**Hand-over after the visit: steered capsule for stomach studies**

The customer is a contract research company that runs stomach drug studies and builds its own magnet rigs. They need a soft, swallowable capsule robot, steered by a magnet outside the body. It films the stomach and gives one dose of drug gel where the operator chooses. Each is used once. They want 50 a year at about €1,200 each, tooling included.

**Fixed on their side**
- The steering magnet is an N52 cylinder, 100 mm across and 100 mm long, on an arm, used pole-on.
- The receiver listens at 434 MHz.

**As swallowed**
- At most 37 mm long, through a 22 mm ring, and at most 8 g.
- No hard or sharp outer body.

**In use** (distances from the magnet's face to the stomach's lining)
- At 150 mm the capsule must turn and tumble over.
- At 55 mm its signal must show that the magnet has hold of it, and no drug may come out.
- At 30 mm it must give at least 35 mm³ of gel, whichever end it stands on.
- With the magnet taken away, it must be no larger than when it was swallowed.
- At least one picture a second, with a view of 70° or more under water, for 2 hours.

**Environment**
- IP68, in stomach fluid at 37 °C. No live metal may touch the fluid.
- Staff start it in its tray without touching it.

**Our side:** we are a general small-series shop with milling, turning, printing, sheet work, a small moulding press, casting and a clean assembly bench. Outside suppliers cover circuit boards, magnets, batteries, optics, springs, rubber, film cutting and plating.

**Design reasoning**

## What the three magnet distances ask

The steering magnet can do the work if the capsule carries magnets of its own. When it stands on end, the near head rests on the lining and the far magnet squeezes the body.

- **Dose, 30 mm.** In the worse stance, on its nose, the far magnet's centre is 61 mm from the steering magnet's face. The gradient there is about 3.3 T/m (1.45 T remanence).
- **Signal, 55 mm.** The gradient is 1.6 T/m on the nose and 1.8 T/m on the tail.
- **Tumbling, 150 mm.** The capsule's middle stands up to 16.8 mm beyond the lining, where the field is about 18 mT.

An N52 disc 8 × 4 mm has a moment of 1.45 T / μ0 × 201 mm³ = 0.23 A m². It gives 0.77 N at the dose distance and 0.37 to 0.42 N at the signal distance; the steel of the battery adds a little. The body must therefore fold below 0.37 N, keep its drug to about 0.5 N and empty by 0.77 N.

Two such magnets give 0.46 A m² × 18 mT = 8.3 N mm for tumbling. Lifting one end works against 0.07 N of weight and up to 0.46 A m² × 0.3 T/m = 0.14 N of magnet pull: 0.21 N × 16.8 mm = 3.5 N mm.

## Squeezing a body that has no motor

| Choice | Taken | Set aside, and why |
|---|---|---|
| Drive | Steering magnet on two drive magnets | Geared motor and piston: at 50 mA, small cells of 40 ohm in all lose 2 V of their 3.1 V |
| Guide and return | Four folding links at 90° | Sleeve and coil spring: the sliding fit lies open to mucus, and a steel spring is drawn to the magnets |
| Drive magnet | Disc 8 × 4 mm | 3 mm thick: 0.28 N at the signal distance, too little to fold these links. 6 mm thick: 8.7 g in all. A 6.35 × 6.35 mm cylinder has the same moment, but makes the body 38.3 mm long |
| Outlet | Two holes shut by a stretched wall | Open holes: gel can leave as the capsule rolls |
| Supply | Two silver oxide cells | One cell and a converter of 80%: about 21.5 of its 25 mAh in 2 hours |

The links form two crossed folding linkages. They keep the heads in line and stop them turning against each other, without a sliding part. The stroke is 6 mm: 3 mm of gap, 1 mm into the cup, and 2 mm in which the drug cone collapses.

## Keeping the magnets from holding it shut

Unlike poles face each other, so the magnets attract. They sit at the far ends of the heads, 19.8 mm apart face to face. At full squeeze their centres are 17.8 mm apart, and the dipole formula gives 0.32 N. With battery and front magnet exchanged, the distance would be 13.3 mm and the pull about 1 N. So the battery goes between magnet and drug.

The links are the return spring. Each has three hinges with a 0.6 mm web and is 6 mm wide, in polyurethane of 4.5 MPa:

- Stiffness 2Ebt^2.5/(9π√R): 0.64 N mm/rad at the middle (R 0.7), 0.75 at the ends (R 0.5).
- At full squeeze the ends turn 34° and the middle 67°. Four links push 4 × (2 × 0.75 + 2 × 0.44) N mm / 16.1 mm = 0.59 N.

That beats 0.32 N. Two links would give 0.30 N, less than the pull, and leave the reopening to the soft cone; four with 0.5 mm webs would give 0.37 N. The middle hinge lies 1.9 mm further out than the end hinges, so the links fold outward, to about 30 mm across.

## A cone that stays shut, then empties

The cone's wall is 0.6 mm, the thinnest that our moulder fills, so the grade sets its force: 10 Shore A, 0.4 MPa. That is softer than stock TPU, so its supply has to be confirmed. A firm lid inside stretches the wall by 0.35 mm on the radius, and its flank covers both 0.6 mm holes. Pressing the cone lifts the wall off.

I estimate opening above 0.55 N of outside pull, 39 mm³ out at 0.7 N and 41 mm³ at 0.75 N. The room holds 46 mm³ before the wall stretches: 37.6 in the cone and 8.2 in the lid's dish. At full stroke cup floor and lid rim are 0.7 mm apart, which leaves room for the wall, and the cup's rim stops 0.3 mm short of the holes.

## Seeing, signalling and starting

- **View.** A flat, sealed lens of 120° in air sees 2 × asin(sin 60° / 1.33) = 81° in water, and keeps its focus. A dome would add length. Six LEDs surround the lens.
- **Soft nose.** Left bare, the ABS lens barrel would be a hard tip, and drops of resin would cover the LEDs by only 0.2 mm. So the black potting, of 65 Shore A like the heads, rises round the barrel to a rim 0.6 mm before it, and a clear cap of the same hardness covers LEDs and phototransistor. The rim keeps lamp light out of the picture. Its opening is 3.4 mm wide, and the view there 2 × (0.9 + 0.6 × tan 40.6°) = 2.8 mm. It costs 0.6 mm of length, and on the nose it takes the pull at 55 mm from 0.374 to 0.368 N, only 0.02 N above the estimated 0.35 N that folds the links.
- **Signal.** A Hall sensor on the axis feels the jump as the links fold. A reversed 3.18 × 0.8 mm magnet beside it offsets the near drive magnet's field.
- **Radio.** A 434 MHz transmitter with a wound coil lies in the rear head.
- **Power.** The average is 4.3 mA, so 8.6 of 25 mAh in 2 hours. At 1.45 V a cell and 5.6 mA, 40 ohm leaves 2.68 V; the chips need 2.5 V.
- **Start.** The capsule's own magnets would hold a reed switch. An infrared lamp on a phototransistor starts it, and a weak reversing coil field confirms the start.
- **Wiring.** A five-track flex strip, 2.2 mm wide, joins the heads in a bow under one link. Two 0.25 mm leads run from the battery past the front magnet. All ends are soldered and cast in; there is no room for plugs.

## Pieces for fifty capsules

Nine soft mouldings a capsule make 450 a year. Pouring them by hand would work, but costs 450 pours and cures. Hinge force follows web thickness to the power 2.5, so 0.05 mm more adds 22%. Six small moulds, one of them for all links, repeat better.

| Piece | Material | Process | What that asks of the shape |
|---|---|---|---|
| Front head, rear head | TPU, 65 Shore A | Injection moulding | 0.5° draft in the deep bores |
| Cup, chamber lid | TPU, 65 Shore A | Injection moulding | Parting line clear of the faces that meet the cone |
| Side link, 4 | TPU, 65 Shore A | Injection moulding | Notches and slits all along the pull |
| Drug chamber | TPU, 10 Shore A | Injection moulding | One wall; side pins for the holes |
| Lens holder | Black ABS | Turning, drilling | Barrel and bore in one chucking |
| Antenna | Copper wire | Winding | Two straight legs |
| Insulator | PET film | Cut disc | Flat, 0.1 mm |
| Camera, LED and radio boards | FR4 | Etched, reflowed | Round outlines |

Magnets, battery, image sensor, lens, LEDs, phototransistor, pins, Hall sensor, tape and potting resin are bought.

## Soldering first, soft parts after

1. Build and focus the camera, pot the nose in black, cast the clear cap over the LEDs, then solder the battery on. Slide the insulated magnet between battery and camera board.
2. Put this set into the front head from the nose and seal the board's edge.
3. Glue the lid into the chamber, slide the chamber over the battery and draw resin in.
4. Join antenna, Hall sensor and strip to the radio board. Put magnet, board and cup into the rear head, tape it and pot it.
5. Hold both heads in a V-block with a 3 mm spacer and bond the links; keys place them.
6. Test at the sensor's three lead ends, crop them under the rear head's skin, fill the hollow with clear resin, and fill the drug through one hole while air leaves by the other.

Nothing is serviced: the capsule is used once.

## Check against the brief

| Target | Verdict |
|---|---|
| 37 mm long | Met: 33.6 mm |
| 22 mm ring | Met: 19.5 mm over the links' corners |
| 8 g | Met by estimate: 7.2 g; to be weighed |
| Soft outside | Met as drawn: at the nose, soft resin lies 0.6 mm thick before the lens barrel and 1 mm over the LEDs (0.8 mm at their outer corners), and the lens lies 0.6 mm behind the rim. Round the edges of boards and holder the resin is only 0.25 mm thick; just behind them the links' ends stand 2.4 mm further out. Left as test points, the sensor's three lead ends would stand 0.9 mm out of the rear head; they are cropped under its skin, with at least 0.35 mm of resin over them |
| Tumbling at 150 mm | 8.3 against 3.5 N mm; grip of mucus to be tested |
| Signal at 55 mm, no drug | Signal not shown: folds at about 0.35 N with 0.37 N there, and webs 0.01 mm thicker use that up. Link width and lid stretch must be set anew together, then tested. No drug: folded on its tail, the capsule feels 0.47 N and opens above an estimated 0.55 N; to be tested |
| 35 mm³ at 30 mm | About 41 mm³ estimated; to be tested |
| Small again afterwards | 0.59 against 0.32 N, before the links soften at 37 °C; to be worked out with the grade's stiffness at that heat, and tested |
| One picture a second, 70° | View met: 81°. The image sensor gives two pictures a second; passing them by radio is to be tested, once the data rate for 320 × 320 pixels in 0.3 s is worked out for transmitter and receiver |
| 434 MHz | Met by the transmitter; range to be tested |
| 2 hours | Charge suffices; voltage under load to be tested |
| IP68, no live metal | Solder joints lie under resin or behind the glued lens, the strip's tracks in polyimide; to be tested in stomach fluid at 37 °C, at a depth and for a time still to be agreed with the customer |
| Touch-free start | To be tested. Daylight may start it, so the nose stays covered |
| €1,200 | Not costed: parts, work and six moulds must be summed against €60,000 for a year's 50. Stock magnets, one link mould and a turned holder serve it |

Limits and open points:

- Beyond roughly 40 mm of depth there is no full dose.
- The cone draws in fluid as it reopens, so there is one dose only.
- A sticking cone tip collapses later.
- The Hall sensor can't tell stroke from outside field, and reaches the end of its range near 30 mm. The camera must confirm the dyed gel.
- The rim before the lens can hold air or mucus, which would spoil the picture; this is to be tested under water. If it does, the opening must be wider.
- A 0.7 N pinch on the ends gives the dose, so the tray has a rib between cone and cup. Nothing guards it in the throat: this stays open until the load on the ends in swallowing is known. Above 0.55 N, the capsule needs a lock that dissolves in the stomach.
- At 19.5 mm the capsule is wide to swallow, and could lodge in the throat. Before release, swallowing has to be tested with a dummy that has the same links and weight, on a thread by which a doctor can draw it back. If it lodges, the links' waist must be narrower, and their width set anew, as straighter links fold harder.
- One front pad has only 0.45 mm of wall behind its keyway, where the strip passes. That is less than the 0.6 mm our moulder fills, so the first heads must show whether so small a patch fills; otherwise keyway or strip's way must be shallower.

design.py (build123d, millimetres) builds the pieces and their assembly, and ends with product, the parts list, where each made piece names the folder of its shop programs. Its other words: bodies: what moves as one, the first standing still; joins: how the copies of a body hold; joints: a tree, each at 0 in the pose drawn; lifted: off the floor for this move; flexible: thin and springy; loops: pins that close a linkage; rocks: how it rocks; cables: drawn only; order: each copy with the way it comes from, and how far; show: about six seconds of the product at work; prop: only held or worked on; flexes: a piece that bends as the hinge; bends: pressed aside as the other moves; in_place: wound, tied or threaded where it sits; limbs: a latch, tab or flap that bends as part of its piece; yearly: how many are made in a year; spec: the ratings, loads, sizes and flows of such a product; drives: what moves each axis; tools: tool points with their payload.

FILE: design.py
"""Magnetically actuated soft capsule endoscope: two magnet heads on a Sarrus linkage of four moulded links."""

import math

from build123d import *


LENGTH = 33.6
# An outside pull of 0.35 N folds the links, and the cone seats in the cup after 4; the links push twice as hard as the magnets pull, and reopen it.
# Stretched over its lid, the chamber holds 48 mm3 of drug, and stays shut up to 0.55 N. At 0.6 N the cone collapses;
# at 0.7 N, 39 mm3 are out, and at 0.75 N the cone lies on the lid, with 41 out
STROKE = 6
SKIN = 0.6  # wall of the soft heads and the drug chamber
LEAD_IN = 0.2  # at the mouth of each seat
BOND = 0.05  # play of a bonded seat, on the diameter
PLAY = 0.1  # the same in a soft moulding
DRAFT = 0.5  # of the deep bores

# Side links
LINK_COUNT = 4
LINK_TURN = 45  # the capsule lies on two links
LINK_LENGTH, LINK_WIDTH = 25, 6
END_ACROSS, WAIST_ACROSS = 15, 18.6
PAD_ACROSS = 10
TAB_LENGTH, TAB_THICK = 4.5, 0.9
KEY_LENGTH, KEY_WIDTH, KEY_HEIGHT = 3, 2, 0.25  # under each tab; the magnets' pull holds it against the end of its keyway
WEB = 0.6
MIDDLE_NOTCH_R, END_NOTCH_R = 0.7, 0.5
BEAM_THICK = WEB + 2 * MIDDLE_NOTCH_R
END_HINGE_R = PAD_ACROSS / 2 + TAB_THICK + END_NOTCH_R
END_HINGE_Y = LINK_LENGTH / 2 - END_NOTCH_R - WEB / 2
MIDDLE_HINGE_R = (WAIST_ACROSS - BEAM_THICK) / 2
AXIS_HEIGHT = (WAIST_ACROSS + LINK_WIDTH) / 2 * math.cos(math.radians(LINK_TURN))
PAD_START = LINK_LENGTH / 2 - TAB_LENGTH
LINK_ANGLES = [LINK_TURN + k * 360 / LINK_COUNT for k in range(LINK_COUNT)]

MAGNET_D, MAGNET_LENGTH, MAGNET_EDGE = 8, 4, 0.2
BIAS_D, BIAS_THICK = 3.18, 0.8

# Battery: two cells IEC 60086 SR58 (SR721W) at their greatest size, with welded tabs and a sleeve
CELL_HEIGHT, CELL_COUNT, TABS_HEIGHT = 2.1, 2, 0.3
BATTERY_D, BATTERY_HEIGHT, BATTERY_EDGE = 8, CELL_COUNT * CELL_HEIGHT + TABS_HEIGHT, 0.2
SUPPLY_VOLTS = CELL_COUNT * 1.55
WIRE_D, WIRE_X, WIRE_R, WIRE_PAD_Y = 0.25, 0.4, 4.2, 3.1  # its two leads

# Flex strip between the boards: five tracks in polyimide, under the lower right link
STRIP_WIDTH, STRIP_THICK, STRIP_PITCH, STRIP_BEND_R, STRIP_PAD_R = 2.2, 0.08, 0.4, 0.3, 3.2
STRIP_TRACKS = ("+5V", "DATA", "GND", "+3V", "HOLD")
STRIP_OFFSETS = [(k - (len(STRIP_TRACKS) - 1) / 2) * STRIP_PITCH for k in range(len(STRIP_TRACKS))]
STRIP_ANGLE, STRIP_BOW_R = LINK_ANGLES[-1], 6.6

# Front head: z runs from the cone's tip, which lies at the waist, to the nose
COLLAR_D, CAMERA_Z, SOCKET_DEPTH = 11, 13.4, 0.3
WIRE_WAY_WIDTH, WIRE_WAY_R = 1.4, 4.45
STRIP_WAY_WIDTH, STRIP_WAY_R, WINDOW_HEIGHT = STRIP_WIDTH + 2 * PLAY, 4.25, 0.5
SOLDER_ROOM, INSULATOR_THICK = 0.4, 0.1
BORE_D = MAGNET_D + PLAY
FRONT_MAGNET_Z = CAMERA_Z - SOLDER_ROOM - INSULATOR_THICK - MAGNET_LENGTH
BATTERY_Z = FRONT_MAGNET_Z - BATTERY_HEIGHT

# Drug chamber and its lid, in the front head's coordinates
CONE_TIP_D, CONE_D, CONE_LENGTH, CONE_TIP_R = 4.2, 9.3, 4.4, 0.8
CONE_SLOPE = (CONE_D - CONE_TIP_D) / 2 / CONE_LENGTH
CONE_INNER_R = CONE_TIP_D / 2 - SKIN * math.hypot(1, CONE_SLOPE)  # of the wall's inside, run on to the tip
BORE_Z = (BORE_D / 2 - CONE_INNER_R) / CONE_SLOPE
RELEASE_D, RELEASE_Z = 0.6, 3.6  # two holes at the sides
VALVE_Z, VALVE_STRETCH, VALVE_EDGE = 2.7, 0.35, 0.2  # the lid's rim stretches the wall by this on the radius
LID_SEAT_Z = 4  # from here on the lid is glued in
DISH_D, DISH_FLOOR_D = 4.2, 1.8  # in the lid, for the cone's tip as it turns in

# Camera
CAMERA_D = 9.6
CAMERA_BOARD_THICK, LED_BOARD_THICK = 0.8, 0.4  # both lie under resin
HOLDER_HEIGHT = 1.2
HOLDER_ROOM_D, HOLDER_ROOM_DEPTH = 8.4, 0.75
BARREL_D, BARREL_HEIGHT, BARREL_CHAMFER = 4.4, 3.3, 0.2
LENS_D, LENS_LENGTH = 2.95, 2  # it slides 0.3 either way, and is glued where the image is sharp
GLASS_D = 1.8  # its wetted front is flat, so that the focus set in air holds under water
LENS_CHAMFER, PILOT_CHAMFER = 0.15, 0.1
IMAGER_SIDE, IMAGER_THICK = 2.1, 1  # its corners fit the lens's bore, and centre the holder
LED_BOARD_HOLE_D = 4.6
LED_COUNT, LED_CIRCLE_R, LED_TURN = 6, 3.5, 10
LED_LENGTH, LED_WIDTH, LED_HEIGHT = 2, 1.2, 1.3
LED_WINDOW, LED_WINDOW_DEPTH = (1.5, 0.8), 0.1
NOSE_POTTING_THICK, JACKET_THICK = 0.5, 0.25  # resin on the LED board, and round the edges of boards and holder
SEAL_THICK, SEAL_LAP = 0.2, 0.2  # clear resin over the rear head's skin at the sensor's leads, and past the holder's glue line
RESISTOR_CIRCLE_R, RESISTOR_ROOM_D = 3.2, 1.2  # one resistor behind each LED
PIN_D, PIN_LENGTH, PIN_HEAD_D, PIN_HEAD_HEIGHT, PIN_CIRCLE_R = 0.4, 3, 0.8, 0.2, 3.7  # its tip stands 0.6 out of the LED board
PIN_HOLE_D, PIN_LAND_D, PIN_PASS_D = 0.55, 1.05, 1.2  # the holder's holes are wider than the lands, so that the iron heats no plastic
PIN_COVER_R, PIN_COVER_Z = 0.6, 0.3  # a bead of the potting over each tip
PIN_NETS = ("WAKE", "LAMP", "GND")
PIN_ANGLES = [LED_TURN + 360 / LED_COUNT * gap for gap in (0.5, 3.5, 4.5)]  # uneven, so the ring fits one way
EYE_SIZE, EYE_HEIGHT, EYE_R, EYE_ANGLE = (1, 0.5), 0.7, 3.8, PIN_ANGLES[0] - 360 / LED_COUNT
HOLDER_Z = CAMERA_Z + CAMERA_BOARD_THICK
LED_BOARD_Z = HOLDER_Z + HOLDER_HEIGHT
LED_Z = LED_BOARD_Z + LED_BOARD_THICK
NOSE_Z = HOLDER_Z + BARREL_HEIGHT
BARREL_TOP, RIM_TOP = NOSE_Z - LED_Z, NOSE_Z + SKIN - LED_Z  # over the LED board
RIM_D, RIM_HOLE_D = 5.2, 3.4  # the nose potting's soft rim before the barrel; its hole clears the view under water
CAP_EDGE_R = 1.2

# Rear head and cup: z runs from the cup's rim to the tail, +y along the sensor's leads
CUP_GAP = 3
REAR_D, TAIL_R = 9.6, 1
REAR_LENGTH = LENGTH - SKIN - NOSE_Z - CUP_GAP
REAR_PAD_Z = PAD_START - CUP_GAP
REAR_BORE_D = REAR_D - 2 * SKIN
REAR_MAGNET_Z = REAR_LENGTH - SKIN - MAGNET_LENGTH
CUP_LENGTH, CUP_DEPTH, CUP_FLOOR_D = 2.4, 1, 6.4
CUP_FLOOR_THICK = 1
SPIGOT_LENGTH = 0.8
SENSOR_TURN, LEAD_NOTCH_WIDTH = 15, 5
REAR_STRIP_ANGLE = 180 + SENSOR_TURN - STRIP_ANGLE
HALL_WIDTH, HALL_HEIGHT, HALL_THICK, HALL_BEVEL = 4.1, 3, 1.5, 0.6  # flat TO-92
HALL_PITCH, HALL_LEAD, HALL_CROP_Y = 1.27, 0.4, 4.4  # the leads are cropped under the rear head's skin
HALL_LEAD_DROP, HALL_JOGGLE_Y = 0.6, (1.7, 2.2)  # the leads leave the body at mid-thickness
BIAS_Z = CUP_DEPTH + CUP_FLOOR_THICK  # the reversed bias magnet lies on the sensor, and outweighs the rear magnet's field there
HALL_Z = BIAS_Z + BIAS_THICK
RADIO_Z = HALL_Z + HALL_THICK
RADIO_D, RADIO_THICK, RADIO_PARTS_HEIGHT = REAR_BORE_D - PLAY, 0.4, 0.8
COIL_WIRE, COIL_R, COIL_PITCH, COIL_TURNS, COIL_HEIGHT, COIL_HOLE_D = 0.3, 0.9, 0.6, 8.5, 2.2, 0.45
COIL_LENGTH = COIL_PITCH * COIL_TURNS
TAPE_WIDTH, TAPE_THICK, TAPE_WRAP = 1.5, 0.06, 294


def on_circle(radius, angle):
    return radius * math.cos(math.radians(angle)), radius * math.sin(math.radians(angle))


def taper(length):
    return length * math.tan(math.radians(DRAFT))


def chamber_radius(z):
    return CONE_INNER_R + CONE_SLOPE * z


STANDING = (Align.CENTER, Align.CENTER, Align.MIN)
OUTWARD = (Align.MIN, Align.CENTER, Align.MIN)
PIN_PLACES = [on_circle(PIN_CIRCLE_R, angle) for angle in PIN_ANGLES]
LED_ANGLES = [LED_TURN + k * 360 / LED_COUNT for k in range(LED_COUNT)]
RESISTOR_PLACES = [on_circle(RESISTOR_CIRCLE_R, angle) for angle in LED_ANGLES]
COIL_PLACES = [(-COIL_LENGTH / 2, COIL_R), (COIL_LENGTH / 2, -COIL_R)]


def make_side_link():
    """Two tapered beams, three circular flexure hinges and two keyed tabs in one moulding. x = 0 is the tabs' bonded face."""
    half, end, waist = LINK_LENGTH / 2, (END_ACROSS - PAD_ACROSS) / 2, (WAIST_ACROSS - PAD_ACROSS) / 2
    slit, slit_end = TAB_THICK + 2 * END_NOTCH_R, half - WEB - 2 * END_NOTCH_R
    with BuildPart() as link:
        with BuildSketch():
            with BuildLine():
                ThreePointArc((end, -half), (waist, 0), (end, half))
                for way in (1, -1):
                    Polyline((end, way * half), (0, way * half), (0, way * PAD_START), (TAB_THICK, way * PAD_START), (TAB_THICK, way * slit_end))
                    ThreePointArc((TAB_THICK, way * slit_end), (slit - END_NOTCH_R, way * (slit_end + END_NOTCH_R)), (slit, way * slit_end))
                    Line((slit, way * slit_end), (waist - BEAM_THICK, 0))
            make_face()
            with Locations((waist, 0), (waist - BEAM_THICK, 0)):
                Circle(MIDDLE_NOTCH_R, mode=Mode.SUBTRACT)
            with Locations((slit - END_NOTCH_R, half), (slit - END_NOTCH_R, -half)):
                Circle(END_NOTCH_R, mode=Mode.SUBTRACT)
        extrude(amount=LINK_WIDTH / 2, both=True)
        with GridLocations(0, 2 * PAD_START + KEY_LENGTH, 1, 2):
            Box(KEY_HEIGHT, KEY_LENGTH, KEY_WIDTH, align=(Align.MAX, Align.CENTER, Align.CENTER))
    return link.part


def keyway_sections(turn):
    """One keyway in each of a head's four pads"""
    with BuildSketch() as sections:
        with PolarLocations(PAD_ACROSS / 2, LINK_COUNT, turn):
            Rectangle(2 * KEY_HEIGHT + PLAY, KEY_WIDTH + PLAY)
    return sections.sketch


def front_room():
    """The inside of the cone, and the bore for battery and magnet, with a way for the battery's leads on top and one for the strip behind a pad"""
    mouth = BORE_D / 2 + taper(CAMERA_Z - BORE_Z)
    with BuildPart() as room:
        with BuildSketch(Plane.XZ) as outline:
            Polygon((0, SKIN), (chamber_radius(SKIN), SKIN), (BORE_D / 2, BORE_Z), (mouth, CAMERA_Z - LEAD_IN), (mouth + LEAD_IN, CAMERA_Z), (0, CAMERA_Z), align=None)
            fillet(outline.vertices().group_by(Axis.Y)[0].sort_by(Axis.X)[-1], SKIN / 2)
        revolve(axis=Axis.Z)
        for angle, radius, width, start in ((90, WIRE_WAY_R, WIRE_WAY_WIDTH, FRONT_MAGNET_Z), (STRIP_ANGLE, STRIP_WAY_R, STRIP_WAY_WIDTH, PAD_START)):
            with Locations(Rot(0, 0, angle) * Pos(0, 0, start)):
                Box(radius, width, CAMERA_Z - start, align=OUTWARD)
    return room.part


def strip_window():
    """A notch in the chamber's rim, where the strip comes out under the end of a link's tab"""
    with BuildPart() as window:
        with Locations(Rot(0, 0, STRIP_ANGLE) * Pos(0, 0, PAD_START - WINDOW_HEIGHT)):
            Box(CONE_D, STRIP_WAY_WIDTH, WINDOW_HEIGHT, align=OUTWARD)
        Cylinder(CONE_D / 2, PAD_START, align=STANDING, mode=Mode.INTERSECT)
    return window.part


def make_front_head():
    """Eight-sided block with four link pads and the camera's collar."""
    with BuildPart() as head:
        with BuildSketch(Plane.XY.offset(PAD_START)):
            Rectangle(PAD_ACROSS, PAD_ACROSS, rotation=LINK_TURN)
            corner_across = (PAD_ACROSS + LINK_WIDTH) / math.sqrt(2)
            Rectangle(corner_across, corner_across, mode=Mode.INTERSECT)
        extrude(amount=TAB_LENGTH)
        extrude(Pos(0, 0, PAD_START) * keyway_sections(LINK_TURN), amount=KEY_LENGTH, mode=Mode.SUBTRACT)
        # Collar, with the socket in which the camera board is bonded
        with BuildSketch(Plane.XY.offset(LINK_LENGTH / 2)):
            Circle(COLLAR_D / 2)
        extrude(amount=CAMERA_Z + SOCKET_DEPTH - LINK_LENGTH / 2)
        with Locations((0, 0, CAMERA_Z)):
            Cylinder((CAMERA_D + PLAY) / 2, SOCKET_DEPTH, align=STANDING, mode=Mode.SUBTRACT)
        chamfer(head.faces().sort_by(Axis.Z)[-1].inner_wires()[0].edges(), SOCKET_DEPTH / 2)
        add(front_room(), mode=Mode.SUBTRACT)
    return head.part


def make_drug_chamber():
    """The soft cone, of one wall throughout. Its skirt slides over the battery, and is bonded to it and to the front head."""
    with BuildPart() as chamber:
        with BuildSketch(Plane.XZ) as outline:
            Polygon((0, 0), (CONE_TIP_D / 2, 0), (CONE_D / 2, CONE_LENGTH), (CONE_D / 2, PAD_START), (0, PAD_START), align=None)
            fillet(outline.vertices().group_by(Axis.Y)[0].sort_by(Axis.X)[-1], CONE_TIP_R)
        revolve(axis=Axis.Z)
        add([front_room(), strip_window()], mode=Mode.SUBTRACT)
        with BuildSketch(Plane.YZ):
            with Locations((0, RELEASE_Z)):
                Circle(RELEASE_D / 2)
        extrude(amount=CONE_D, both=True, mode=Mode.SUBTRACT)
    return chamber.part


def make_chamber_lid():
    """Shuts the drug chamber, fills the room that the cone can't empty, and ends the stroke. It is also the seat of a sleeve valve:
    the cone's wall is stretched over its flank, which shuts both release holes until a pull of over 0.55 N lifts the wall off"""
    floor = BATTERY_Z - SKIN
    with BuildPart() as lid:
        with BuildSketch(Plane.XZ) as outline:
            Polygon((0, floor), (DISH_FLOOR_D / 2, floor), (DISH_D / 2, VALVE_Z), (chamber_radius(VALVE_Z) + VALVE_STRETCH, VALVE_Z),
                    (chamber_radius(LID_SEAT_Z), LID_SEAT_Z), (chamber_radius(BATTERY_Z), BATTERY_Z), (0, BATTERY_Z), align=None)
            fillet(outline.vertices().group_by(Axis.Y)[0], VALVE_EDGE)
        revolve(axis=Axis.Z)
    return lid.part


def make_drug():
    """Fills the cone up to the lid."""
    with BuildPart() as gel:
        Cylinder(CONE_D / 2, BATTERY_Z - SKIN, align=STANDING)
        add(front_room(), mode=Mode.INTERSECT)
        add(make_chamber_lid(), mode=Mode.SUBTRACT)
    return gel.part


def notch_sections():
    """The notches in the rear head's rim: on top for the sensor's leads, below for the strip."""
    with BuildSketch() as sections:
        for angle, width in ((90, LEAD_NOTCH_WIDTH), (REAR_STRIP_ANGLE, STRIP_WAY_WIDTH)):
            with Locations(Rot(0, 0, angle)):
                Rectangle(REAR_D, width, align=(Align.MIN, Align.CENTER))
        Circle(REAR_D / 2, mode=Mode.INTERSECT)
    return sections.sketch


def make_rear_head():
    """Cylinder with four link pads and a closed tail; magnet, radio and sensor go in from the cup's end."""
    with BuildPart() as head:
        with Locations((0, 0, CUP_LENGTH)):
            Cylinder(REAR_D / 2, REAR_LENGTH - CUP_LENGTH, align=STANDING)
        fillet(head.edges().sort_by(Axis.Z)[-1], TAIL_R)
        with BuildSketch(Plane.XY.offset(REAR_PAD_Z)):
            with PolarLocations(0, LINK_COUNT, start_angle=LINK_TURN + SENSOR_TURN):
                Rectangle(PAD_ACROSS / 2, LINK_WIDTH, align=(Align.MIN, Align.CENTER))
        extrude(amount=TAB_LENGTH)
        extrude(Pos(0, 0, REAR_PAD_Z) * keyway_sections(LINK_TURN + SENSOR_TURN), amount=KEY_LENGTH, mode=Mode.SUBTRACT)
        # Bore for the cup's spigot and the radio board, and the magnet's pocket
        with BuildSketch(Plane.XZ):
            bore, step, floor = REAR_BORE_D / 2, RADIO_Z + RADIO_THICK, REAR_MAGNET_Z + MAGNET_LENGTH
            Polygon((0, CUP_LENGTH), (bore, CUP_LENGTH), (bore, step), (BORE_D / 2 + taper(floor - step), step + LEAD_IN), (BORE_D / 2, floor), (0, floor), align=None)
        revolve(axis=Axis.Z, mode=Mode.SUBTRACT)
        extrude(notch_sections(), amount=RADIO_Z, mode=Mode.SUBTRACT)
    return head.part


def make_cup():
    """The bell in which the cone seats. Its spigot shuts the rear head, and has the seats of bias magnet and Hall sensor."""
    with BuildPart() as cup:
        Cylinder(REAR_D / 2, CUP_LENGTH, align=STANDING)
        Cylinder((REAR_BORE_D - BOND) / 2, CUP_LENGTH + SPIGOT_LENGTH, align=STANDING)
        chamfer(cup.edges().sort_by(Axis.Z)[-1], LEAD_IN)
        with BuildSketch(Plane.XZ):
            with BuildLine():
                floor = Polyline((REAR_D / 2 - SKIN, 0), (0, 0), (0, CUP_DEPTH), (CUP_FLOOR_D / 2, CUP_DEPTH))
                TangentArc(floor @ 1, floor @ 0, tangent=(1, 0))
            make_face()
        revolve(axis=Axis.Z, mode=Mode.SUBTRACT)
        with Locations((0, 0, BIAS_Z)):
            Cylinder((BIAS_D + BOND) / 2, HALL_THICK, align=STANDING, mode=Mode.SUBTRACT)
        with Locations((0, 0, HALL_Z)):
            Box(HALL_WIDTH + PLAY, HALL_HEIGHT + PLAY, HALL_THICK, align=STANDING, mode=Mode.SUBTRACT)
    return cup.part


def disc(diameter, height):
    with BuildPart() as part:
        Cylinder(diameter / 2, height, align=STANDING)
    return part.part


def make_drive_magnet():
    """Magnetized along its axis; the two stand with unlike poles facing"""
    with BuildPart() as magnet:
        Cylinder(MAGNET_D / 2, MAGNET_LENGTH, align=STANDING)
        chamfer(magnet.edges().filter_by(GeomType.CIRCLE), MAGNET_EDGE)
    return magnet.part


def make_battery():
    with BuildPart() as battery:
        Cylinder(BATTERY_D / 2, BATTERY_HEIGHT, align=STANDING)
        fillet(battery.edges().filter_by(GeomType.CIRCLE), BATTERY_EDGE)
    return battery.part


def make_insulator():
    """Keeps the front magnet's plating off the camera board's solder joints"""
    return disc(MAGNET_D, INSULATOR_THICK)


def make_lens_holder():
    """Light-tight lid over the camera board. One bore takes the lens and the image sensor's corners; the barrel centres the LED ring."""
    with BuildPart() as holder:
        Cylinder(CAMERA_D / 2, HOLDER_HEIGHT, align=STANDING)
        Cylinder(BARREL_D / 2, BARREL_HEIGHT, align=STANDING)
        chamfer(holder.edges().sort_by(Axis.Z)[-1], BARREL_CHAMFER)
        Cylinder(HOLDER_ROOM_D / 2, HOLDER_ROOM_DEPTH, align=STANDING, mode=Mode.SUBTRACT)
        Hole((LENS_D + BOND) / 2)
        for level, size in ((-1, LENS_CHAMFER), (1, PILOT_CHAMFER)):
            chamfer(holder.faces().filter_by(Axis.Z).sort_by(Axis.Z)[level].inner_wires()[0].edges(), size)
        with Locations(*PIN_PLACES):
            Hole(PIN_PASS_D / 2)
        with Locations(*RESISTOR_PLACES):
            Hole(RESISTOR_ROOM_D / 2)
    return holder.part


def make_camera_board():
    with BuildPart() as board:
        with BuildSketch():
            Circle(CAMERA_D / 2)
            with Locations(*PIN_PLACES):
                Circle(PIN_HOLE_D / 2, mode=Mode.SUBTRACT)
        extrude(amount=CAMERA_BOARD_THICK)
    return board.part


def make_led_board():
    with BuildPart() as board:
        with BuildSketch():
            Circle(CAMERA_D / 2)
            Circle(LED_BOARD_HOLE_D / 2, mode=Mode.SUBTRACT)
            with Locations(*PIN_PLACES):
                Circle(PIN_HOLE_D / 2, mode=Mode.SUBTRACT)
        extrude(amount=LED_BOARD_THICK)
    return board.part


def make_radio_board():
    with BuildPart() as board:
        with BuildSketch():
            Circle(RADIO_D / 2)
            with Locations(*COIL_PLACES):
                Circle(COIL_HOLE_D / 2, mode=Mode.SUBTRACT)
        extrude(amount=RADIO_THICK)
    return board.part


def make_board_pin():
    """Goes through camera board, holder and LED board up to its head, and is soldered on their two outer faces"""
    with BuildPart() as pin:
        Cylinder(PIN_D / 2, PIN_LENGTH, align=STANDING)
        Cylinder(PIN_HEAD_D / 2, PIN_HEAD_HEIGHT, align=(Align.CENTER, Align.CENTER, Align.MAX))
    return pin.part


def make_antenna():
    """A coil of 39 nH across the capsule, which stands on two legs over the radio board's parts"""
    with BuildPart() as coil:
        with BuildLine() as turns:
            Helix(COIL_PITCH, COIL_LENGTH, COIL_R)
        path = Plane((-COIL_LENGTH / 2, 0, COIL_HEIGHT), x_dir=(0, 1, 0), z_dir=(1, 0, 0)) * turns.edge()
        with BuildSketch(Plane.XY.offset(COIL_HEIGHT)):
            with Locations(COIL_PLACES[0]):
                Circle(COIL_WIRE / 2)
        sweep(path=path, is_frenet=True)
        with Locations(*COIL_PLACES):
            Cylinder(COIL_WIRE / 2, COIL_HEIGHT, align=STANDING)
    return coil.part


def make_tape():
    """Amber band round the rear head; it holds the strip down, and dams its notch for the resin."""
    with BuildPart() as tape:
        with BuildSketch(Plane.YZ):
            with Locations((-REAR_D / 2, 0)):
                Rectangle(TAPE_THICK, TAPE_WIDTH, align=Align.MAX)
        revolve(axis=Axis.Z, revolution_arc=TAPE_WRAP / 2)
        mirror(about=Plane.YZ)
    return tape.part


def make_led():
    with BuildPart() as led:
        Box(LED_WIDTH, LED_LENGTH, LED_HEIGHT, align=STANDING)
        with BuildSketch(Plane.XY.offset(LED_HEIGHT)):
            SlotOverall(*LED_WINDOW, rotation=90)
        extrude(amount=-LED_WINDOW_DEPTH, mode=Mode.SUBTRACT)
    return led.part


def make_lens_cell():
    with BuildPart() as cell:
        Cylinder(LENS_D / 2, LENS_LENGTH, align=STANDING)
        Hole((GLASS_D + BOND) / 2)
    return cell.part


def make_lens_glass():
    """The elements of the lens as one body"""
    with BuildPart() as glass:
        Cylinder(GLASS_D / 2, LENS_LENGTH, align=STANDING)
    return glass.part


def make_image_sensor():
    with BuildPart() as chip:
        Box(IMAGER_SIDE, IMAGER_SIDE, IMAGER_THICK, align=STANDING)
    return chip.part


def make_hall_sensor():
    """The bevelled face, under which the die lies, looks at the bias magnet."""
    with BuildPart() as body:
        Box(HALL_WIDTH, HALL_HEIGHT, HALL_THICK, align=(Align.CENTER, Align.CENTER, Align.MAX))
        chamfer(body.edges().filter_by(Axis.Y).group_by(Axis.Z)[0], HALL_BEVEL)
    return body.part


def make_hall_lead():
    """Is joggled onto its pad; its end is a test point until it is cropped under the head's skin."""
    with BuildPart() as lead:
        with BuildSketch(Plane.YZ):
            root, knee, land = HALL_HEIGHT / 2, *HALL_JOGGLE_Y
            Polygon((root, -HALL_LEAD_DROP), (root, -HALL_LEAD_DROP - HALL_LEAD), (knee + HALL_LEAD / 2, -HALL_LEAD_DROP - HALL_LEAD), (land + HALL_LEAD / 2, -HALL_LEAD),
                    (HALL_CROP_Y, -HALL_LEAD), (HALL_CROP_Y, 0), (land, 0), (knee, -HALL_LEAD_DROP), align=None)
        extrude(amount=HALL_LEAD / 2, both=True)
    return lead.part


def make_lead_seal():
    """Clear resin in the hollow that cropping the three leads leaves in the sensor potting, and a little over the head's skin; it is put on after the last test"""
    with BuildPart() as resin:
        with BuildSketch(Plane.XY.offset(-HALL_LEAD / 2)):
            with Locations((0, HALL_CROP_Y)):
                Rectangle(2 * (HALL_PITCH + SEAL_LAP) + HALL_LEAD, REAR_D, align=(Align.CENTER, Align.MIN))
            Circle(REAR_D / 2 + SEAL_THICK, mode=Mode.INTERSECT)
        extrude(amount=HALL_LEAD, both=True)
        # From the notch's end on, the head's own wall lies under it
        Cylinder(REAR_D / 2, REAR_D, align=STANDING, mode=Mode.SUBTRACT)
    return resin.part


def make_sensor_potting():
    """Resin between cup and radio board, which shuts both notches round the leads and the strip.
    It also runs round the parts on the board, where it is drawn hollow"""
    with BuildPart() as resin:
        with BuildSketch(Plane.XY.offset(CUP_LENGTH)):
            add(notch_sections())
            Circle(REAR_BORE_D / 2, mode=Mode.SUBTRACT)
        extrude(amount=RADIO_Z - CUP_LENGTH)
        with BuildSketch(Plane.XY.offset(CUP_LENGTH + SPIGOT_LENGTH)):
            Circle(REAR_BORE_D / 2)
        extrude(amount=RADIO_Z - CUP_LENGTH - SPIGOT_LENGTH)
        with Locations((0, 0, RADIO_Z)):
            Cylinder(RADIO_D / 2 - LEAD_IN, RADIO_PARTS_HEIGHT, align=(Align.CENTER, Align.CENTER, Align.MAX), mode=Mode.SUBTRACT)
            add(make_hall_sensor(), mode=Mode.SUBTRACT)
            add(make_lead_seal(), mode=Mode.SUBTRACT)
            with GridLocations(HALL_PITCH, 0, 3, 1):
                add(make_hall_lead(), mode=Mode.SUBTRACT)
    return resin.part


def make_battery_potting():
    """Resin that fills chamber and front head from the lid to the camera board: it casts battery, magnet, leads, strip and solder joints in,
    and bonds the board by its whole back"""
    with BuildPart() as resin:
        add([front_room(), strip_window()])
        split(bisect_by=Plane.XY.offset(BATTERY_Z))
        for z, piece in ((BATTERY_Z, make_battery()), (FRONT_MAGNET_Z, make_drive_magnet()), (FRONT_MAGNET_Z + MAGNET_LENGTH, make_insulator())):
            with Locations((0, 0, z)):
                add(piece, mode=Mode.SUBTRACT)
        with Locations(*[(x, y, CAMERA_Z) for x, y in PIN_PLACES]):
            add(make_board_pin(), mode=Mode.SUBTRACT)
    return resin.part


def make_nose_potting():
    """Soft black resin, cast on in a cap: it buries the LED board's pads and pin ends, and runs down over that board's edge and the holder's flange.
    Round the barrel it rises to a rim, which covers the barrel's front and keeps lamp light off the lens."""
    outside, hem = CAMERA_D / 2 + JACKET_THICK, HOLDER_Z + SEAL_LAP - LED_Z
    with BuildPart() as resin:
        with BuildSketch(Plane.XZ):
            Polygon((BARREL_D / 2, BARREL_TOP - BARREL_CHAMFER), (BARREL_D / 2, -LED_BOARD_THICK), (LED_BOARD_HOLE_D / 2, -LED_BOARD_THICK), (LED_BOARD_HOLE_D / 2, 0),
                    (CAMERA_D / 2, 0), (CAMERA_D / 2, hem), (outside, hem), (outside, NOSE_POTTING_THICK), (RIM_D / 2, NOSE_POTTING_THICK), (RIM_D / 2, RIM_TOP),
                    (RIM_HOLE_D / 2, RIM_TOP), (RIM_HOLE_D / 2, BARREL_TOP), (BARREL_D / 2 - BARREL_CHAMFER, BARREL_TOP), align=None)
        revolve(axis=Axis.Z)
        with Locations(*[(x, y, PIN_COVER_Z) for x, y in PIN_PLACES]):
            Sphere(PIN_COVER_R, arc_size1=0, align=STANDING)
        with BuildSketch():
            with PolarLocations(LED_CIRCLE_R, LED_COUNT, LED_TURN):
                Rectangle(LED_WIDTH, LED_LENGTH)
            with PolarLocations(EYE_R, 1, EYE_ANGLE):
                Rectangle(*EYE_SIZE)
        extrude(amount=NOSE_POTTING_THICK, mode=Mode.SUBTRACT)
        with Locations(*[(x, y, CAMERA_Z - LED_Z) for x, y in PIN_PLACES]):
            add(make_board_pin(), mode=Mode.SUBTRACT)
    return resin.part


def make_phototransistor():
    with BuildPart() as eye:
        Box(*EYE_SIZE, EYE_HEIGHT, align=STANDING)
    return eye.part


def make_nose_cap():
    """Soft clear resin over LEDs and phototransistor, from the nose potting up to the front of its rim; it rounds the nose."""
    outside = CAMERA_D / 2 + JACKET_THICK
    with BuildPart() as resin:
        with BuildSketch(Plane.XZ) as outline:
            Polygon((RIM_D / 2, NOSE_POTTING_THICK), (outside, NOSE_POTTING_THICK), (outside, RIM_TOP), (RIM_D / 2, RIM_TOP), align=None)
            fillet(outline.vertices().group_by(Axis.Y)[-1].sort_by(Axis.X)[-1], CAP_EDGE_R)
        revolve(axis=Axis.Z)
        with Locations(*[(x, y, PIN_COVER_Z) for x, y in PIN_PLACES]):
            Sphere(PIN_COVER_R, arc_size1=0, align=STANDING, mode=Mode.SUBTRACT)
        with PolarLocations(LED_CIRCLE_R, LED_COUNT, LED_TURN):
            Box(LED_WIDTH, LED_LENGTH, LED_HEIGHT, align=STANDING, mode=Mode.SUBTRACT)
        with PolarLocations(EYE_R, 1, EYE_ANGLE):
            Box(*EYE_SIZE, EYE_HEIGHT, align=STANDING, mode=Mode.SUBTRACT)
    return resin.part


def make_edge_seal():
    """Clear resin from the collar to the nose potting, over the camera board's edge and the holder's glue line; the board shows green through it."""
    board, socket, lead_in, hem = CAMERA_D / 2, (CAMERA_D + PLAY) / 2, SOCKET_DEPTH / 2, CAMERA_BOARD_THICK + SEAL_LAP
    with BuildPart() as resin:
        with BuildSketch(Plane.XZ):
            Polygon((board, 0), (socket, 0), (socket, SOCKET_DEPTH - lead_in), (socket + lead_in, SOCKET_DEPTH), (board + 2 * JACKET_THICK, SOCKET_DEPTH),
                    (board + JACKET_THICK, hem), (board, hem), align=None)
        revolve(axis=Axis.Z)
    return resin.part


CENTRE = Pos(0, 0, AXIS_HEIGHT)


def front(z=0):
    """A place in the front head's coordinates."""
    return CENTRE * Rot(90, 0, 0) * Pos(0, 0, z)


def rear(z=0):
    """A place in the rear head's coordinates."""
    return CENTRE * Rot(0, -SENSOR_TURN, 0) * Rot(90, 0, 0) * Rot(0, 180, 0) * Pos(0, 0, CUP_GAP + z)


def side(angle):
    """The plane of a link: x outward from the capsule's axis, y to the tail, z along its hinges."""
    return CENTRE * Rot(0, -angle, 0)


def point(place, x=0, y=0, z=0):
    return [round(v, 3) for v in (place * Pos(x, y, z)).position]


def heading(place, x=0, y=0, z=0):
    return [round(v, 4) for v in (place * Pos(x, y, z)).position - place.position]

if __name__ == "__main__":
    link, led, lead = make_side_link(), make_led(), make_hall_lead()
    magnet, pin = make_drive_magnet(), make_board_pin()
    led_places = PolarLocations(LED_CIRCLE_R, LED_COUNT, LED_TURN).locations
    assembly = Compound(children=[
        front() * make_front_head(),  # Front head-1
        rear() * make_rear_head(),  # Rear head-1
        rear() * make_cup(),  # Cup-1
        *[side(angle) * Pos(PAD_ACROSS / 2, 0, 0) * link for angle in LINK_ANGLES],  # Side link
        front(FRONT_MAGNET_Z) * magnet,  # Drive magnet-1
        rear(REAR_MAGNET_Z) * magnet,  # Drive magnet-2
        front() * make_drug_chamber(),  # Drug chamber-1
        front() * make_drug(),  # Drug gel-1
        front() * make_chamber_lid(),  # Chamber lid-1
        front(BATTERY_Z) * make_battery(),  # Battery-1
        front(FRONT_MAGNET_Z + MAGNET_LENGTH) * make_insulator(),  # Insulator-1
        front() * make_battery_potting(),  # Battery potting-1
        front(CAMERA_Z) * make_camera_board(),  # Camera board-1
        front(HOLDER_Z) * make_image_sensor(),  # Image sensor-1
        front(HOLDER_Z) * make_lens_holder(),  # Lens holder-1
        front(NOSE_Z - LENS_LENGTH) * make_lens_cell(),  # Lens cell-1
        front(NOSE_Z - LENS_LENGTH) * make_lens_glass(),  # Lens glass-1
        front(LED_BOARD_Z) * make_led_board(),  # LED board-1
        *[front(LED_Z) * place * led for place in led_places],  # LED
        *[front(CAMERA_Z) * Pos(*place) * pin for place in PIN_PLACES],  # Board pin
        front(LED_Z) * make_nose_potting(),  # Nose potting-1
        front(LED_Z) * Rot(0, 0, EYE_ANGLE) * Pos(EYE_R, 0, 0) * make_phototransistor(),  # Phototransistor-1
        front(LED_Z) * make_nose_cap(),  # Nose cap-1
        front(CAMERA_Z) * make_edge_seal(),  # Edge seal-1
        rear(RADIO_Z) * make_radio_board(),  # Radio board-1
        rear(RADIO_Z) * make_antenna(),  # Antenna-1
        rear(RADIO_Z) * make_hall_sensor(),  # Hall sensor-1
        *[rear(RADIO_Z) * place * lead for place in GridLocations(HALL_PITCH, 0, 3, 1)],  # Hall sensor lead
        rear(RADIO_Z) * make_lead_seal(),  # Lead seal-1
        rear(BIAS_Z) * disc(BIAS_D, BIAS_THICK),  # Bias magnet-1
        rear(REAR_PAD_Z) * make_tape(),  # Tape-1
        rear() * make_sensor_potting(),  # Sensor potting-1
    ])

BEAM = math.hypot(END_HINGE_Y, MIDDLE_HINGE_R - END_HINGE_R)
FOLD = math.ceil(math.degrees(math.acos((END_HINGE_Y - STROKE / 2) / BEAM) - math.acos(END_HINGE_Y / BEAM)))
BOW = (WAIST_ACROSS - END_ACROSS) / 2
RUNNER_R = ((LINK_LENGTH / 2) ** 2 + BOW**2) / (2 * BOW) / math.cos(math.radians(LINK_TURN))  # of the two lower links' edges, on which it lies
PITCH = 10
LINKS = list(enumerate(LINK_ANGLES, 1))
NOSEWARD, TAILWARD = [0, -1, 0], [0, 1, 0]
HALL = "linear Hall sensor, flat TO-92, ratiometric, 1.3 mV/G at 5 V, range 170 mT either way, 2.5 to 5.5 V 2 mA"
LENS = "capsule lens 3 x 2, flat sealed front, 120 degrees in air"
RESIN = "medical polyurethane potting resin"
SOFT_GRADE, FIRM_GRADE = "10 Shore A, 0.4 MPa", "65 Shore A, 4.5 MPa"  # the cone's wall is the thinnest that fills, so its force is set by the grade


def copies(piece, count):
    return [f"{piece}-{k}" for k in range(1, count + 1)]


def put(*names, way, travel=10):
    return {"put": list(names), "from": way, "travel": travel}


def battery_lead(x, colour):
    """From the battery's edge past the magnet to its pad behind the camera board."""
    bend, top = 3 * WIRE_D, CAMERA_Z - WIRE_D / 2
    return {"d": WIRE_D, "finish": colour, "through": [
        ["front head", point(front(), x, WIRE_R, FRONT_MAGNET_Z + WIRE_D / 2), NOSEWARD],
        ["front head", point(front(), x, WIRE_R, top - bend), NOSEWARD],
        ["front head", point(front(), x, WIRE_R - bend, top), heading(front(), y=-1)],
        ["front head", point(front(), x, WIRE_PAD_Y, top), heading(front(), y=-1)]]}


def strip_track(offset):
    """One track of the flex strip: from the camera board past the magnet, out of the window and in a bow under the link to the radio board.
    Both ends are cast in. The strip bends in the link's plane only, so its loop stays under the link as that folds."""
    plane, way = side(STRIP_ANGLE) * Pos(0, 0, offset), STRIP_WAY_R - STRIP_THICK
    outward, inward = heading(plane, x=1), heading(plane, x=-1)
    start, window, end = STRIP_THICK - CAMERA_Z, WINDOW_HEIGHT / 2 - PAD_START, CUP_GAP + RADIO_Z - STRIP_THICK
    return {"d": STRIP_THICK, "finish": "#8a3510 plastic", "through": [
        ["front head", point(plane, STRIP_PAD_R, start), outward],
        ["front head", point(plane, way - STRIP_BEND_R, start), outward],
        ["front head", point(plane, way, start + STRIP_BEND_R), TAILWARD],
        ["front head", point(plane, way, window - STRIP_BEND_R), TAILWARD],
        ["front head", point(plane, way + STRIP_BEND_R, window), outward],
        ["front head", point(plane, CONE_D / 2, window), outward],
        [f"front beam {LINK_COUNT}", point(plane, STRIP_BOW_R, -2 * BEAM_THICK), TAILWARD],
        ["rear head", point(plane, REAR_D / 2, CUP_GAP + CUP_LENGTH + SPIGOT_LENGTH), heading(plane, -0.6, 0.8)],
        ["rear head", point(plane, REAR_BORE_D / 2 - STRIP_BEND_R, end), inward],
        ["rear head", point(plane, STRIP_PAD_R, end), inward]]}


product = {
    "name": "Magnetic soft capsule endoscope robot",
    "yearly": 50,
    "pieces": {
        "Front head": {"folder": "front_head", "material": "TPU", "grade": FIRM_GRADE, "finish": "translucent #b0957a plastic"},
        "Drug chamber": {"folder": "drug_chamber", "material": "TPU", "grade": SOFT_GRADE, "finish": "translucent #ad845a plastic"},
        "Rear head": {"folder": "rear_head", "material": "TPU", "grade": FIRM_GRADE, "finish": "translucent #927050 plastic"},
        "Cup": {"folder": "cup", "material": "TPU", "grade": FIRM_GRADE, "finish": "translucent #a07c56 plastic"},
        "Side link": {"folder": "side_link", "material": "TPU", "grade": FIRM_GRADE, "finish": "translucent #cbb08e plastic"},
        "Chamber lid": {"folder": "chamber_lid", "material": "TPU", "grade": FIRM_GRADE, "finish": "translucent #b0957a plastic"},
        "Insulator": {"folder": "insulator", "material": "PET", "finish": "clear"},
        "Lens holder": {"folder": "lens_holder", "material": "ABS", "finish": "black plastic"},
        "Camera board": {"folder": "camera_board", "material": "FR4", "finish": "#5c6448 plastic"},
        "LED board": {"folder": "led_board", "material": "FR4", "finish": "black plastic"},
        "Radio board": {"folder": "radio_board", "material": "FR4", "finish": "green plastic"},
        "Antenna": {"folder": "antenna", "material": "copper", "finish": "copper"},
        "Drive magnet": {"bought": "NdFeB N52 magnet 8 x 4, axial, nickel plated", "finish": "nickel", "grams": 1.51},
        "Bias magnet": {"bought": "NdFeB N42SH magnet 3.18 x 0.8, axial, nickel plated, coercivity 1590 kA/m", "finish": "nickel", "grams": 0.05},
        "Battery": {"bought": "silver oxide battery 8 x 4.5, two high-drain SR721W with welded tabs, sleeve and leads, 3.1 V 0.025 Ah", "finish": "grey plastic", "grams": 0.95},
        "Image sensor": {"bought": "CMOS capsule image sensor 320 x 320, 2 frames a second, asleep between them, serial output and LED strobe, 2.5 to 3.3 V 3 mA", "finish": "black plastic", "grams": 0.01},
        "Lens cell": {"bought": LENS, "finish": "black plastic", "grams": 0.01},
        "Lens glass": {"bought": LENS, "finish": "clear", "material": "acrylic", "grams": 0.01},
        "LED": {"bought": "white LED 2 x 1.2 x 1.3, 2.7 V 2 mA", "finish": "#f2f0e4 plastic", "grams": 0.007},
        "Board pin": {"bought": "gold-plated nail-head board pin 0.4 x 3", "finish": "gold", "material": "brass C360", "grams": 0.004},
        "Hall sensor": {"bought": HALL, "finish": "black plastic", "grams": 0.04},
        "Hall sensor lead": {"bought": HALL, "finish": "tin", "material": "copper", "grams": 0.004},
        "Tape": {"bought": "polyimide adhesive tape 1.5 x 0.06, amber", "finish": "#8a3510 plastic", "material": "PET", "grams": 0.003, "flexible": True},
        "Sensor potting": {"bought": RESIN + ", brown, 0.05 g", "finish": "#2e1a0c plastic", "material": "TPU", "grams": 0.05},
        "Battery potting": {"bought": RESIN + ", clear, 0.05 g", "finish": "translucent #ad845a plastic", "material": "TPU", "grams": 0.05},
        "Nose potting": {"bought": RESIN + ", black, 65 Shore A, 0.06 g", "finish": "black plastic", "material": "TPU", "grams": 0.06},
        "Phototransistor": {"bought": "infrared phototransistor 1 x 0.5 x 0.7", "finish": "black plastic", "grams": 0.001},
        "Nose cap": {"bought": RESIN + ", clear, 65 Shore A, 0.1 g", "finish": "clear", "material": "TPU", "grams": 0.1},
        "Edge seal": {"bought": RESIN + ", clear, 0.01 g", "finish": "translucent #5c6448 plastic", "material": "TPU", "grams": 0.01},
        "Lead seal": {"bought": RESIN + ", clear, one drop", "finish": "clear", "material": "TPU", "grams": 0.001},
        "Drug gel": {"bought": "drug gel, dyed, 0.05 ml", "finish": "#b0703c plastic", "material": "silicone", "grams": 0.05, "prop": True},
    },
    "bodies": {
        "front head": ["Front head-1"],
        "rear head": ["Rear head-1", "Cup-1", "Drive magnet-2", "Radio board-1", "Hall sensor-1", *copies("Hall sensor lead", 3), "Bias magnet-1", "Antenna-1",
                      "Tape-1", "Sensor potting-1", "Lead seal-1"],
        **{f"front beam {n}": [f"Side link-{n}"] for n, _ in LINKS},
    },
    "joins": [
        *[[link_copy, "Front head-1", "glue"] for link_copy in copies("Side link", LINK_COUNT)],
        *[[piece, "Front head-1", "glue"] for piece in ("Drug chamber-1", "Camera board-1", "Battery potting-1", "Edge seal-1")],
        *[[piece, "Drug chamber-1", "glue"] for piece in ("Chamber lid-1", "Battery potting-1")],
        *[[piece, "Battery potting-1", "glue"] for piece in ("Battery-1", "Drive magnet-1", "Camera board-1")],
        ["Battery-1", "Chamber lid-1", "glue"],
        *[[piece, "Drive magnet-1", "glue"] for piece in ("Battery-1", "Insulator-1")],
        *[[piece, "Rear head-1", "glue"] for piece in ("Drive magnet-2", "Cup-1", "Tape-1", "Sensor potting-1")],
        *[[piece, "Cup-1", "glue"] for piece in ("Bias magnet-1", "Hall sensor-1")],
        *[[piece, "Sensor potting-1", "glue"] for piece in ("Radio board-1", "Lead seal-1")],
        *[[piece, "Lens holder-1", "glue"] for piece in ("Camera board-1", "LED board-1", "Lens cell-1")],
        ["Lens glass-1", "Lens cell-1", "glue"],
        *[[piece, "Nose potting-1", "glue"] for piece in ("LED board-1", "Lens holder-1", "Edge seal-1", "Nose cap-1")],
        *[[piece, "Camera board-1", "solder"] for piece in ("Image sensor-1", *copies("Board pin", len(PIN_PLACES)))],
        *[[piece, "LED board-1", "solder"] for piece in (*copies("LED", LED_COUNT), "Phototransistor-1", *copies("Board pin", len(PIN_PLACES)))],
        *[[piece, "Radio board-1", "solder"] for piece in ("Antenna-1", *copies("Hall sensor lead", 3))],
    ],
    # Two Sarrus linkages at right angles. The hinges' ranges are what the stroke asks of them; a loose link folds to 125 degrees.
    "joints": [
        {"name": "squeeze", "type": "slide", "on": "front head", "moves": "rear head", "at": point(CENTRE), "axis": NOSEWARD, "range": [0, STROKE], "lifted": True},
        *[{"name": f"front hinge {n}", "type": "hinge", "on": "front head", "moves": f"front beam {n}", "at": point(side(angle), END_HINGE_R, -END_HINGE_Y),
           "axis": heading(side(angle), z=-1), "range": [0, FOLD], "flexes": f"Side link-{n}", "lifted": True} for n, angle in LINKS],
    ],
    "limbs": [{"name": f"middle hinge {n}", "of": f"Side link-{n}", "box": [[-1, 0, -LINK_WIDTH], [PAD_ACROSS, LINK_LENGTH, LINK_WIDTH]],
               "at": point(side(angle), MIDDLE_HINGE_R), "axis": heading(side(angle), z=1), "range": [0, 2 * FOLD]} for n, angle in LINKS],
    # The rear hinges are flexures like the front ones, and have no pins
    "loops": [{"between": [f"middle hinge {n}", "rear head"], "at": point(side(angle), END_HINGE_R, END_HINGE_Y), "axis": heading(side(angle), z=1)} for n, angle in LINKS],
    # The cone collapses against the cup's floor, which the bias magnet backs
    "bends": [["Drug chamber-1", "Cup-1"], ["Drug chamber-1", "Bias magnet-1"]],
    # No motor on board: the fixed part of the drive is a magnet outside the patient, which pulls and turns both drive magnets.
    # It is an N52 cylinder 100 x 100 on an arm. From the stomach's lining it folds the links of a capsule on its tail at 61 mm, opens the chamber at 49,
    # gives the rated pull, and with it the dose, at 42, and the peak at 18; on its nose it must come 4.6 mm nearer for each. The speed is an estimate
    "drives": [{"joint": "squeeze", "by": ["Drive magnet-1", "Drive magnet-2"], "rated": 0.7, "peak": 1.5, "speed": 30, "brake": False}],
    "tools": [{"on": "Drug chamber-1", "at": point(front()), "payload_kg": 0.0001}],
    # Rail VBAT: the battery, 3.1 V, 25 mAh, by its red and black leads to the camera board; it is cast in for one use.
    #   Its own resistance of about 40 ohm holds a short circuit under 0.1 A, so there is no fuse
    # Rail +3V: VBAT through the camera board's MOSFET. It gives 5.6 mA for the 0.3 s in which a frame is sent, and 2.8 mA at most in the 0.2 s pause:
    #   4.3 mA on average, 8.6 mAh in 2 hours. At 1.45 V a cell it stands at 2.68 V, and reaches the chips' 2.5 V only at 71 ohm
    # Rail +5V: the radio board's charge pump fills a 100 uF reservoir to 5.1 V (4.7 V at the end). It runs only in the pauses, faster as the reservoir fills: 2.2 mA
    # Six LEDs: from +5V through a MOSFET that the image sensor's strobe turns on (pin LAMP) and 1 kohm each, 2.4 mA falling to 0.8 in a flash of 20 ms.
    #   Between flashes the whole LED board is dead
    # Image sensor: +3V, 3 mA while it sends, soldered to the camera board; its pictures go by track DATA to the transmitter
    # Controller, 0.5 mA, and crystal-locked 434 MHz transmitter, 2 mA, which sleeps while DATA rests: +3V, by the strip's tracks +3V and GND
    # Hall sensor: fed by the controller 50 times a second for 0.2 ms (2 mA, from the camera board's 22 uF), and sent between the frames. It sees -90 mT relaxed
    #   and -68 mT squeezed, to which the outside magnet adds 180 mT at the dose. The jump as the links give way locates the capsule; the camera shows the dyed dose
    # No brake and no stop button: with the outside magnet taken away, the links open the capsule
    "cables": [battery_lead(-WIRE_X, "red plastic"), battery_lead(WIRE_X, "black plastic"), *[strip_track(offset) for offset in STRIP_OFFSETS]],
    # All soldering is done away from the soft heads
    "order": [
        {"put": ["Front head-1"]},
        # The strip is soldered on, the lens is focused on a bench supply, and the battery's leads are soldered last; the circuit stays off
        {"group": "camera", "steps": [
            {"put": ["Camera board-1"]},
            put("Image sensor-1", way=NOSEWARD),
            put("Lens holder-1", way=NOSEWARD),
            {"group": "lamps", "steps": [{"put": ["LED board-1"]}, put(*copies("LED", LED_COUNT), "Phototransistor-1", way=NOSEWARD)]},
            put("@lamps", way=NOSEWARD),
            put(*copies("Board pin", len(PIN_PLACES)), way=TAILWARD),
            put("Lens cell-1", "Lens glass-1", way=NOSEWARD),
            {"put": ["Nose potting-1"], "in_place": "poured"},
            {"put": ["Nose cap-1"], "in_place": "poured"},
            # The battery hangs on its leads; the magnet slides in between it and the board, from the side
            {"group": "supply", "steps": [
                {"put": ["Battery-1"]},
                {"group": "front magnet", "steps": [{"put": ["Drive magnet-1"]}, put("Insulator-1", way=NOSEWARD)]},
                put("@front magnet", way=heading(front(), x=-1))]},
            put("@supply", way=TAILWARD)]},
        put("@camera", way=NOSEWARD, travel=12),
        {"put": ["Edge seal-1"], "in_place": "poured"},
        # The lid is glued on its last 0.4 mm only; a shouldered mandrel holds it at its depth until that has cured.
        # The strip's free end lies in the notch of the chamber's rim, and the resin is drawn in there under vacuum
        {"group": "chamber", "steps": [{"put": ["Drug chamber-1"]}, put("Chamber lid-1", way=NOSEWARD)]},
        put("@chamber", way=TAILWARD),
        {"put": ["Battery potting-1"], "in_place": "poured"},
        # That end is soldered to the radio board, and then lies in its open notch
        {"group": "tail", "steps": [
            {"put": ["Rear head-1"]},
            {"group": "sensor", "steps": [
                {"put": ["Radio board-1"]},
                put("Antenna-1", way=TAILWARD),
                put("Hall sensor-1", *copies("Hall sensor lead", 3), way=NOSEWARD),
                {"group": "cup", "steps": [{"put": ["Cup-1"]}, put("Bias magnet-1", way=TAILWARD)]},
                put("@cup", way=NOSEWARD)]},
            put("Drive magnet-2", way=NOSEWARD, travel=12),
            put("@sensor", way=NOSEWARD),
            {"put": ["Tape-1"], "in_place": "wound"},
            {"put": ["Sensor potting-1"], "in_place": "poured"}]},
        # Both heads lie in a non-magnetic V-block, with a 3 mm spacer on the cup's rim, until all eight tabs have cured; the keys place the links
        put("Side link-3", way=heading(side(LINK_ANGLES[2]), x=1)),
        put("@tail", way=heading(side(LINK_ANGLES[2]), x=-1)),
        *[put(f"Side link-{n}", way=heading(side(angle), x=1)) for n, angle in LINKS if n != 3],
        # The sensor's leads stand out for the last test; they are then cropped under the skin, and the hollow is filled
        {"put": ["Lead seal-1"], "in_place": "poured"},
        # A blunt needle in each release hole lifts the wall off the lid: one brings the drug, the other lets the air out. The capsule is packed in foil,
        # in a tray with a rib between cone and cup, and is taken out by its waist, where a pinch only stretches it
        {"put": ["Drug gel-1"], "in_place": "poured"},
    ],
    "rocks": {"axis": [1, 0, 0], "centre": [0, 0, round(RUNNER_R, 1)], "range": [-PITCH, PITCH]},
    "show": [{"light": True, "seconds": 0.4}, {"move": {"rock": -PITCH}, "seconds": 0.6}, {"move": {"rock": PITCH}, "seconds": 0.9}, {"move": {"rock": 0}, "seconds": 0.5},
             {"move": {"squeeze": CUP_GAP + CUP_DEPTH}, "seconds": 0.7}, {"move": {"squeeze": 0}, "seconds": 0.6}, {"move": {"squeeze": STROKE}, "seconds": 1.4},
             {"move": {"squeeze": 0}, "seconds": 1}],
    "spec": {"grams": 7.2, "size": [None, LENGTH, None], "volts": SUPPLY_VOLTS, "watts": 0.02, "run_hours": 2, "use": "handheld, then swallowed: underwater in the stomach", "ip": 68},
}
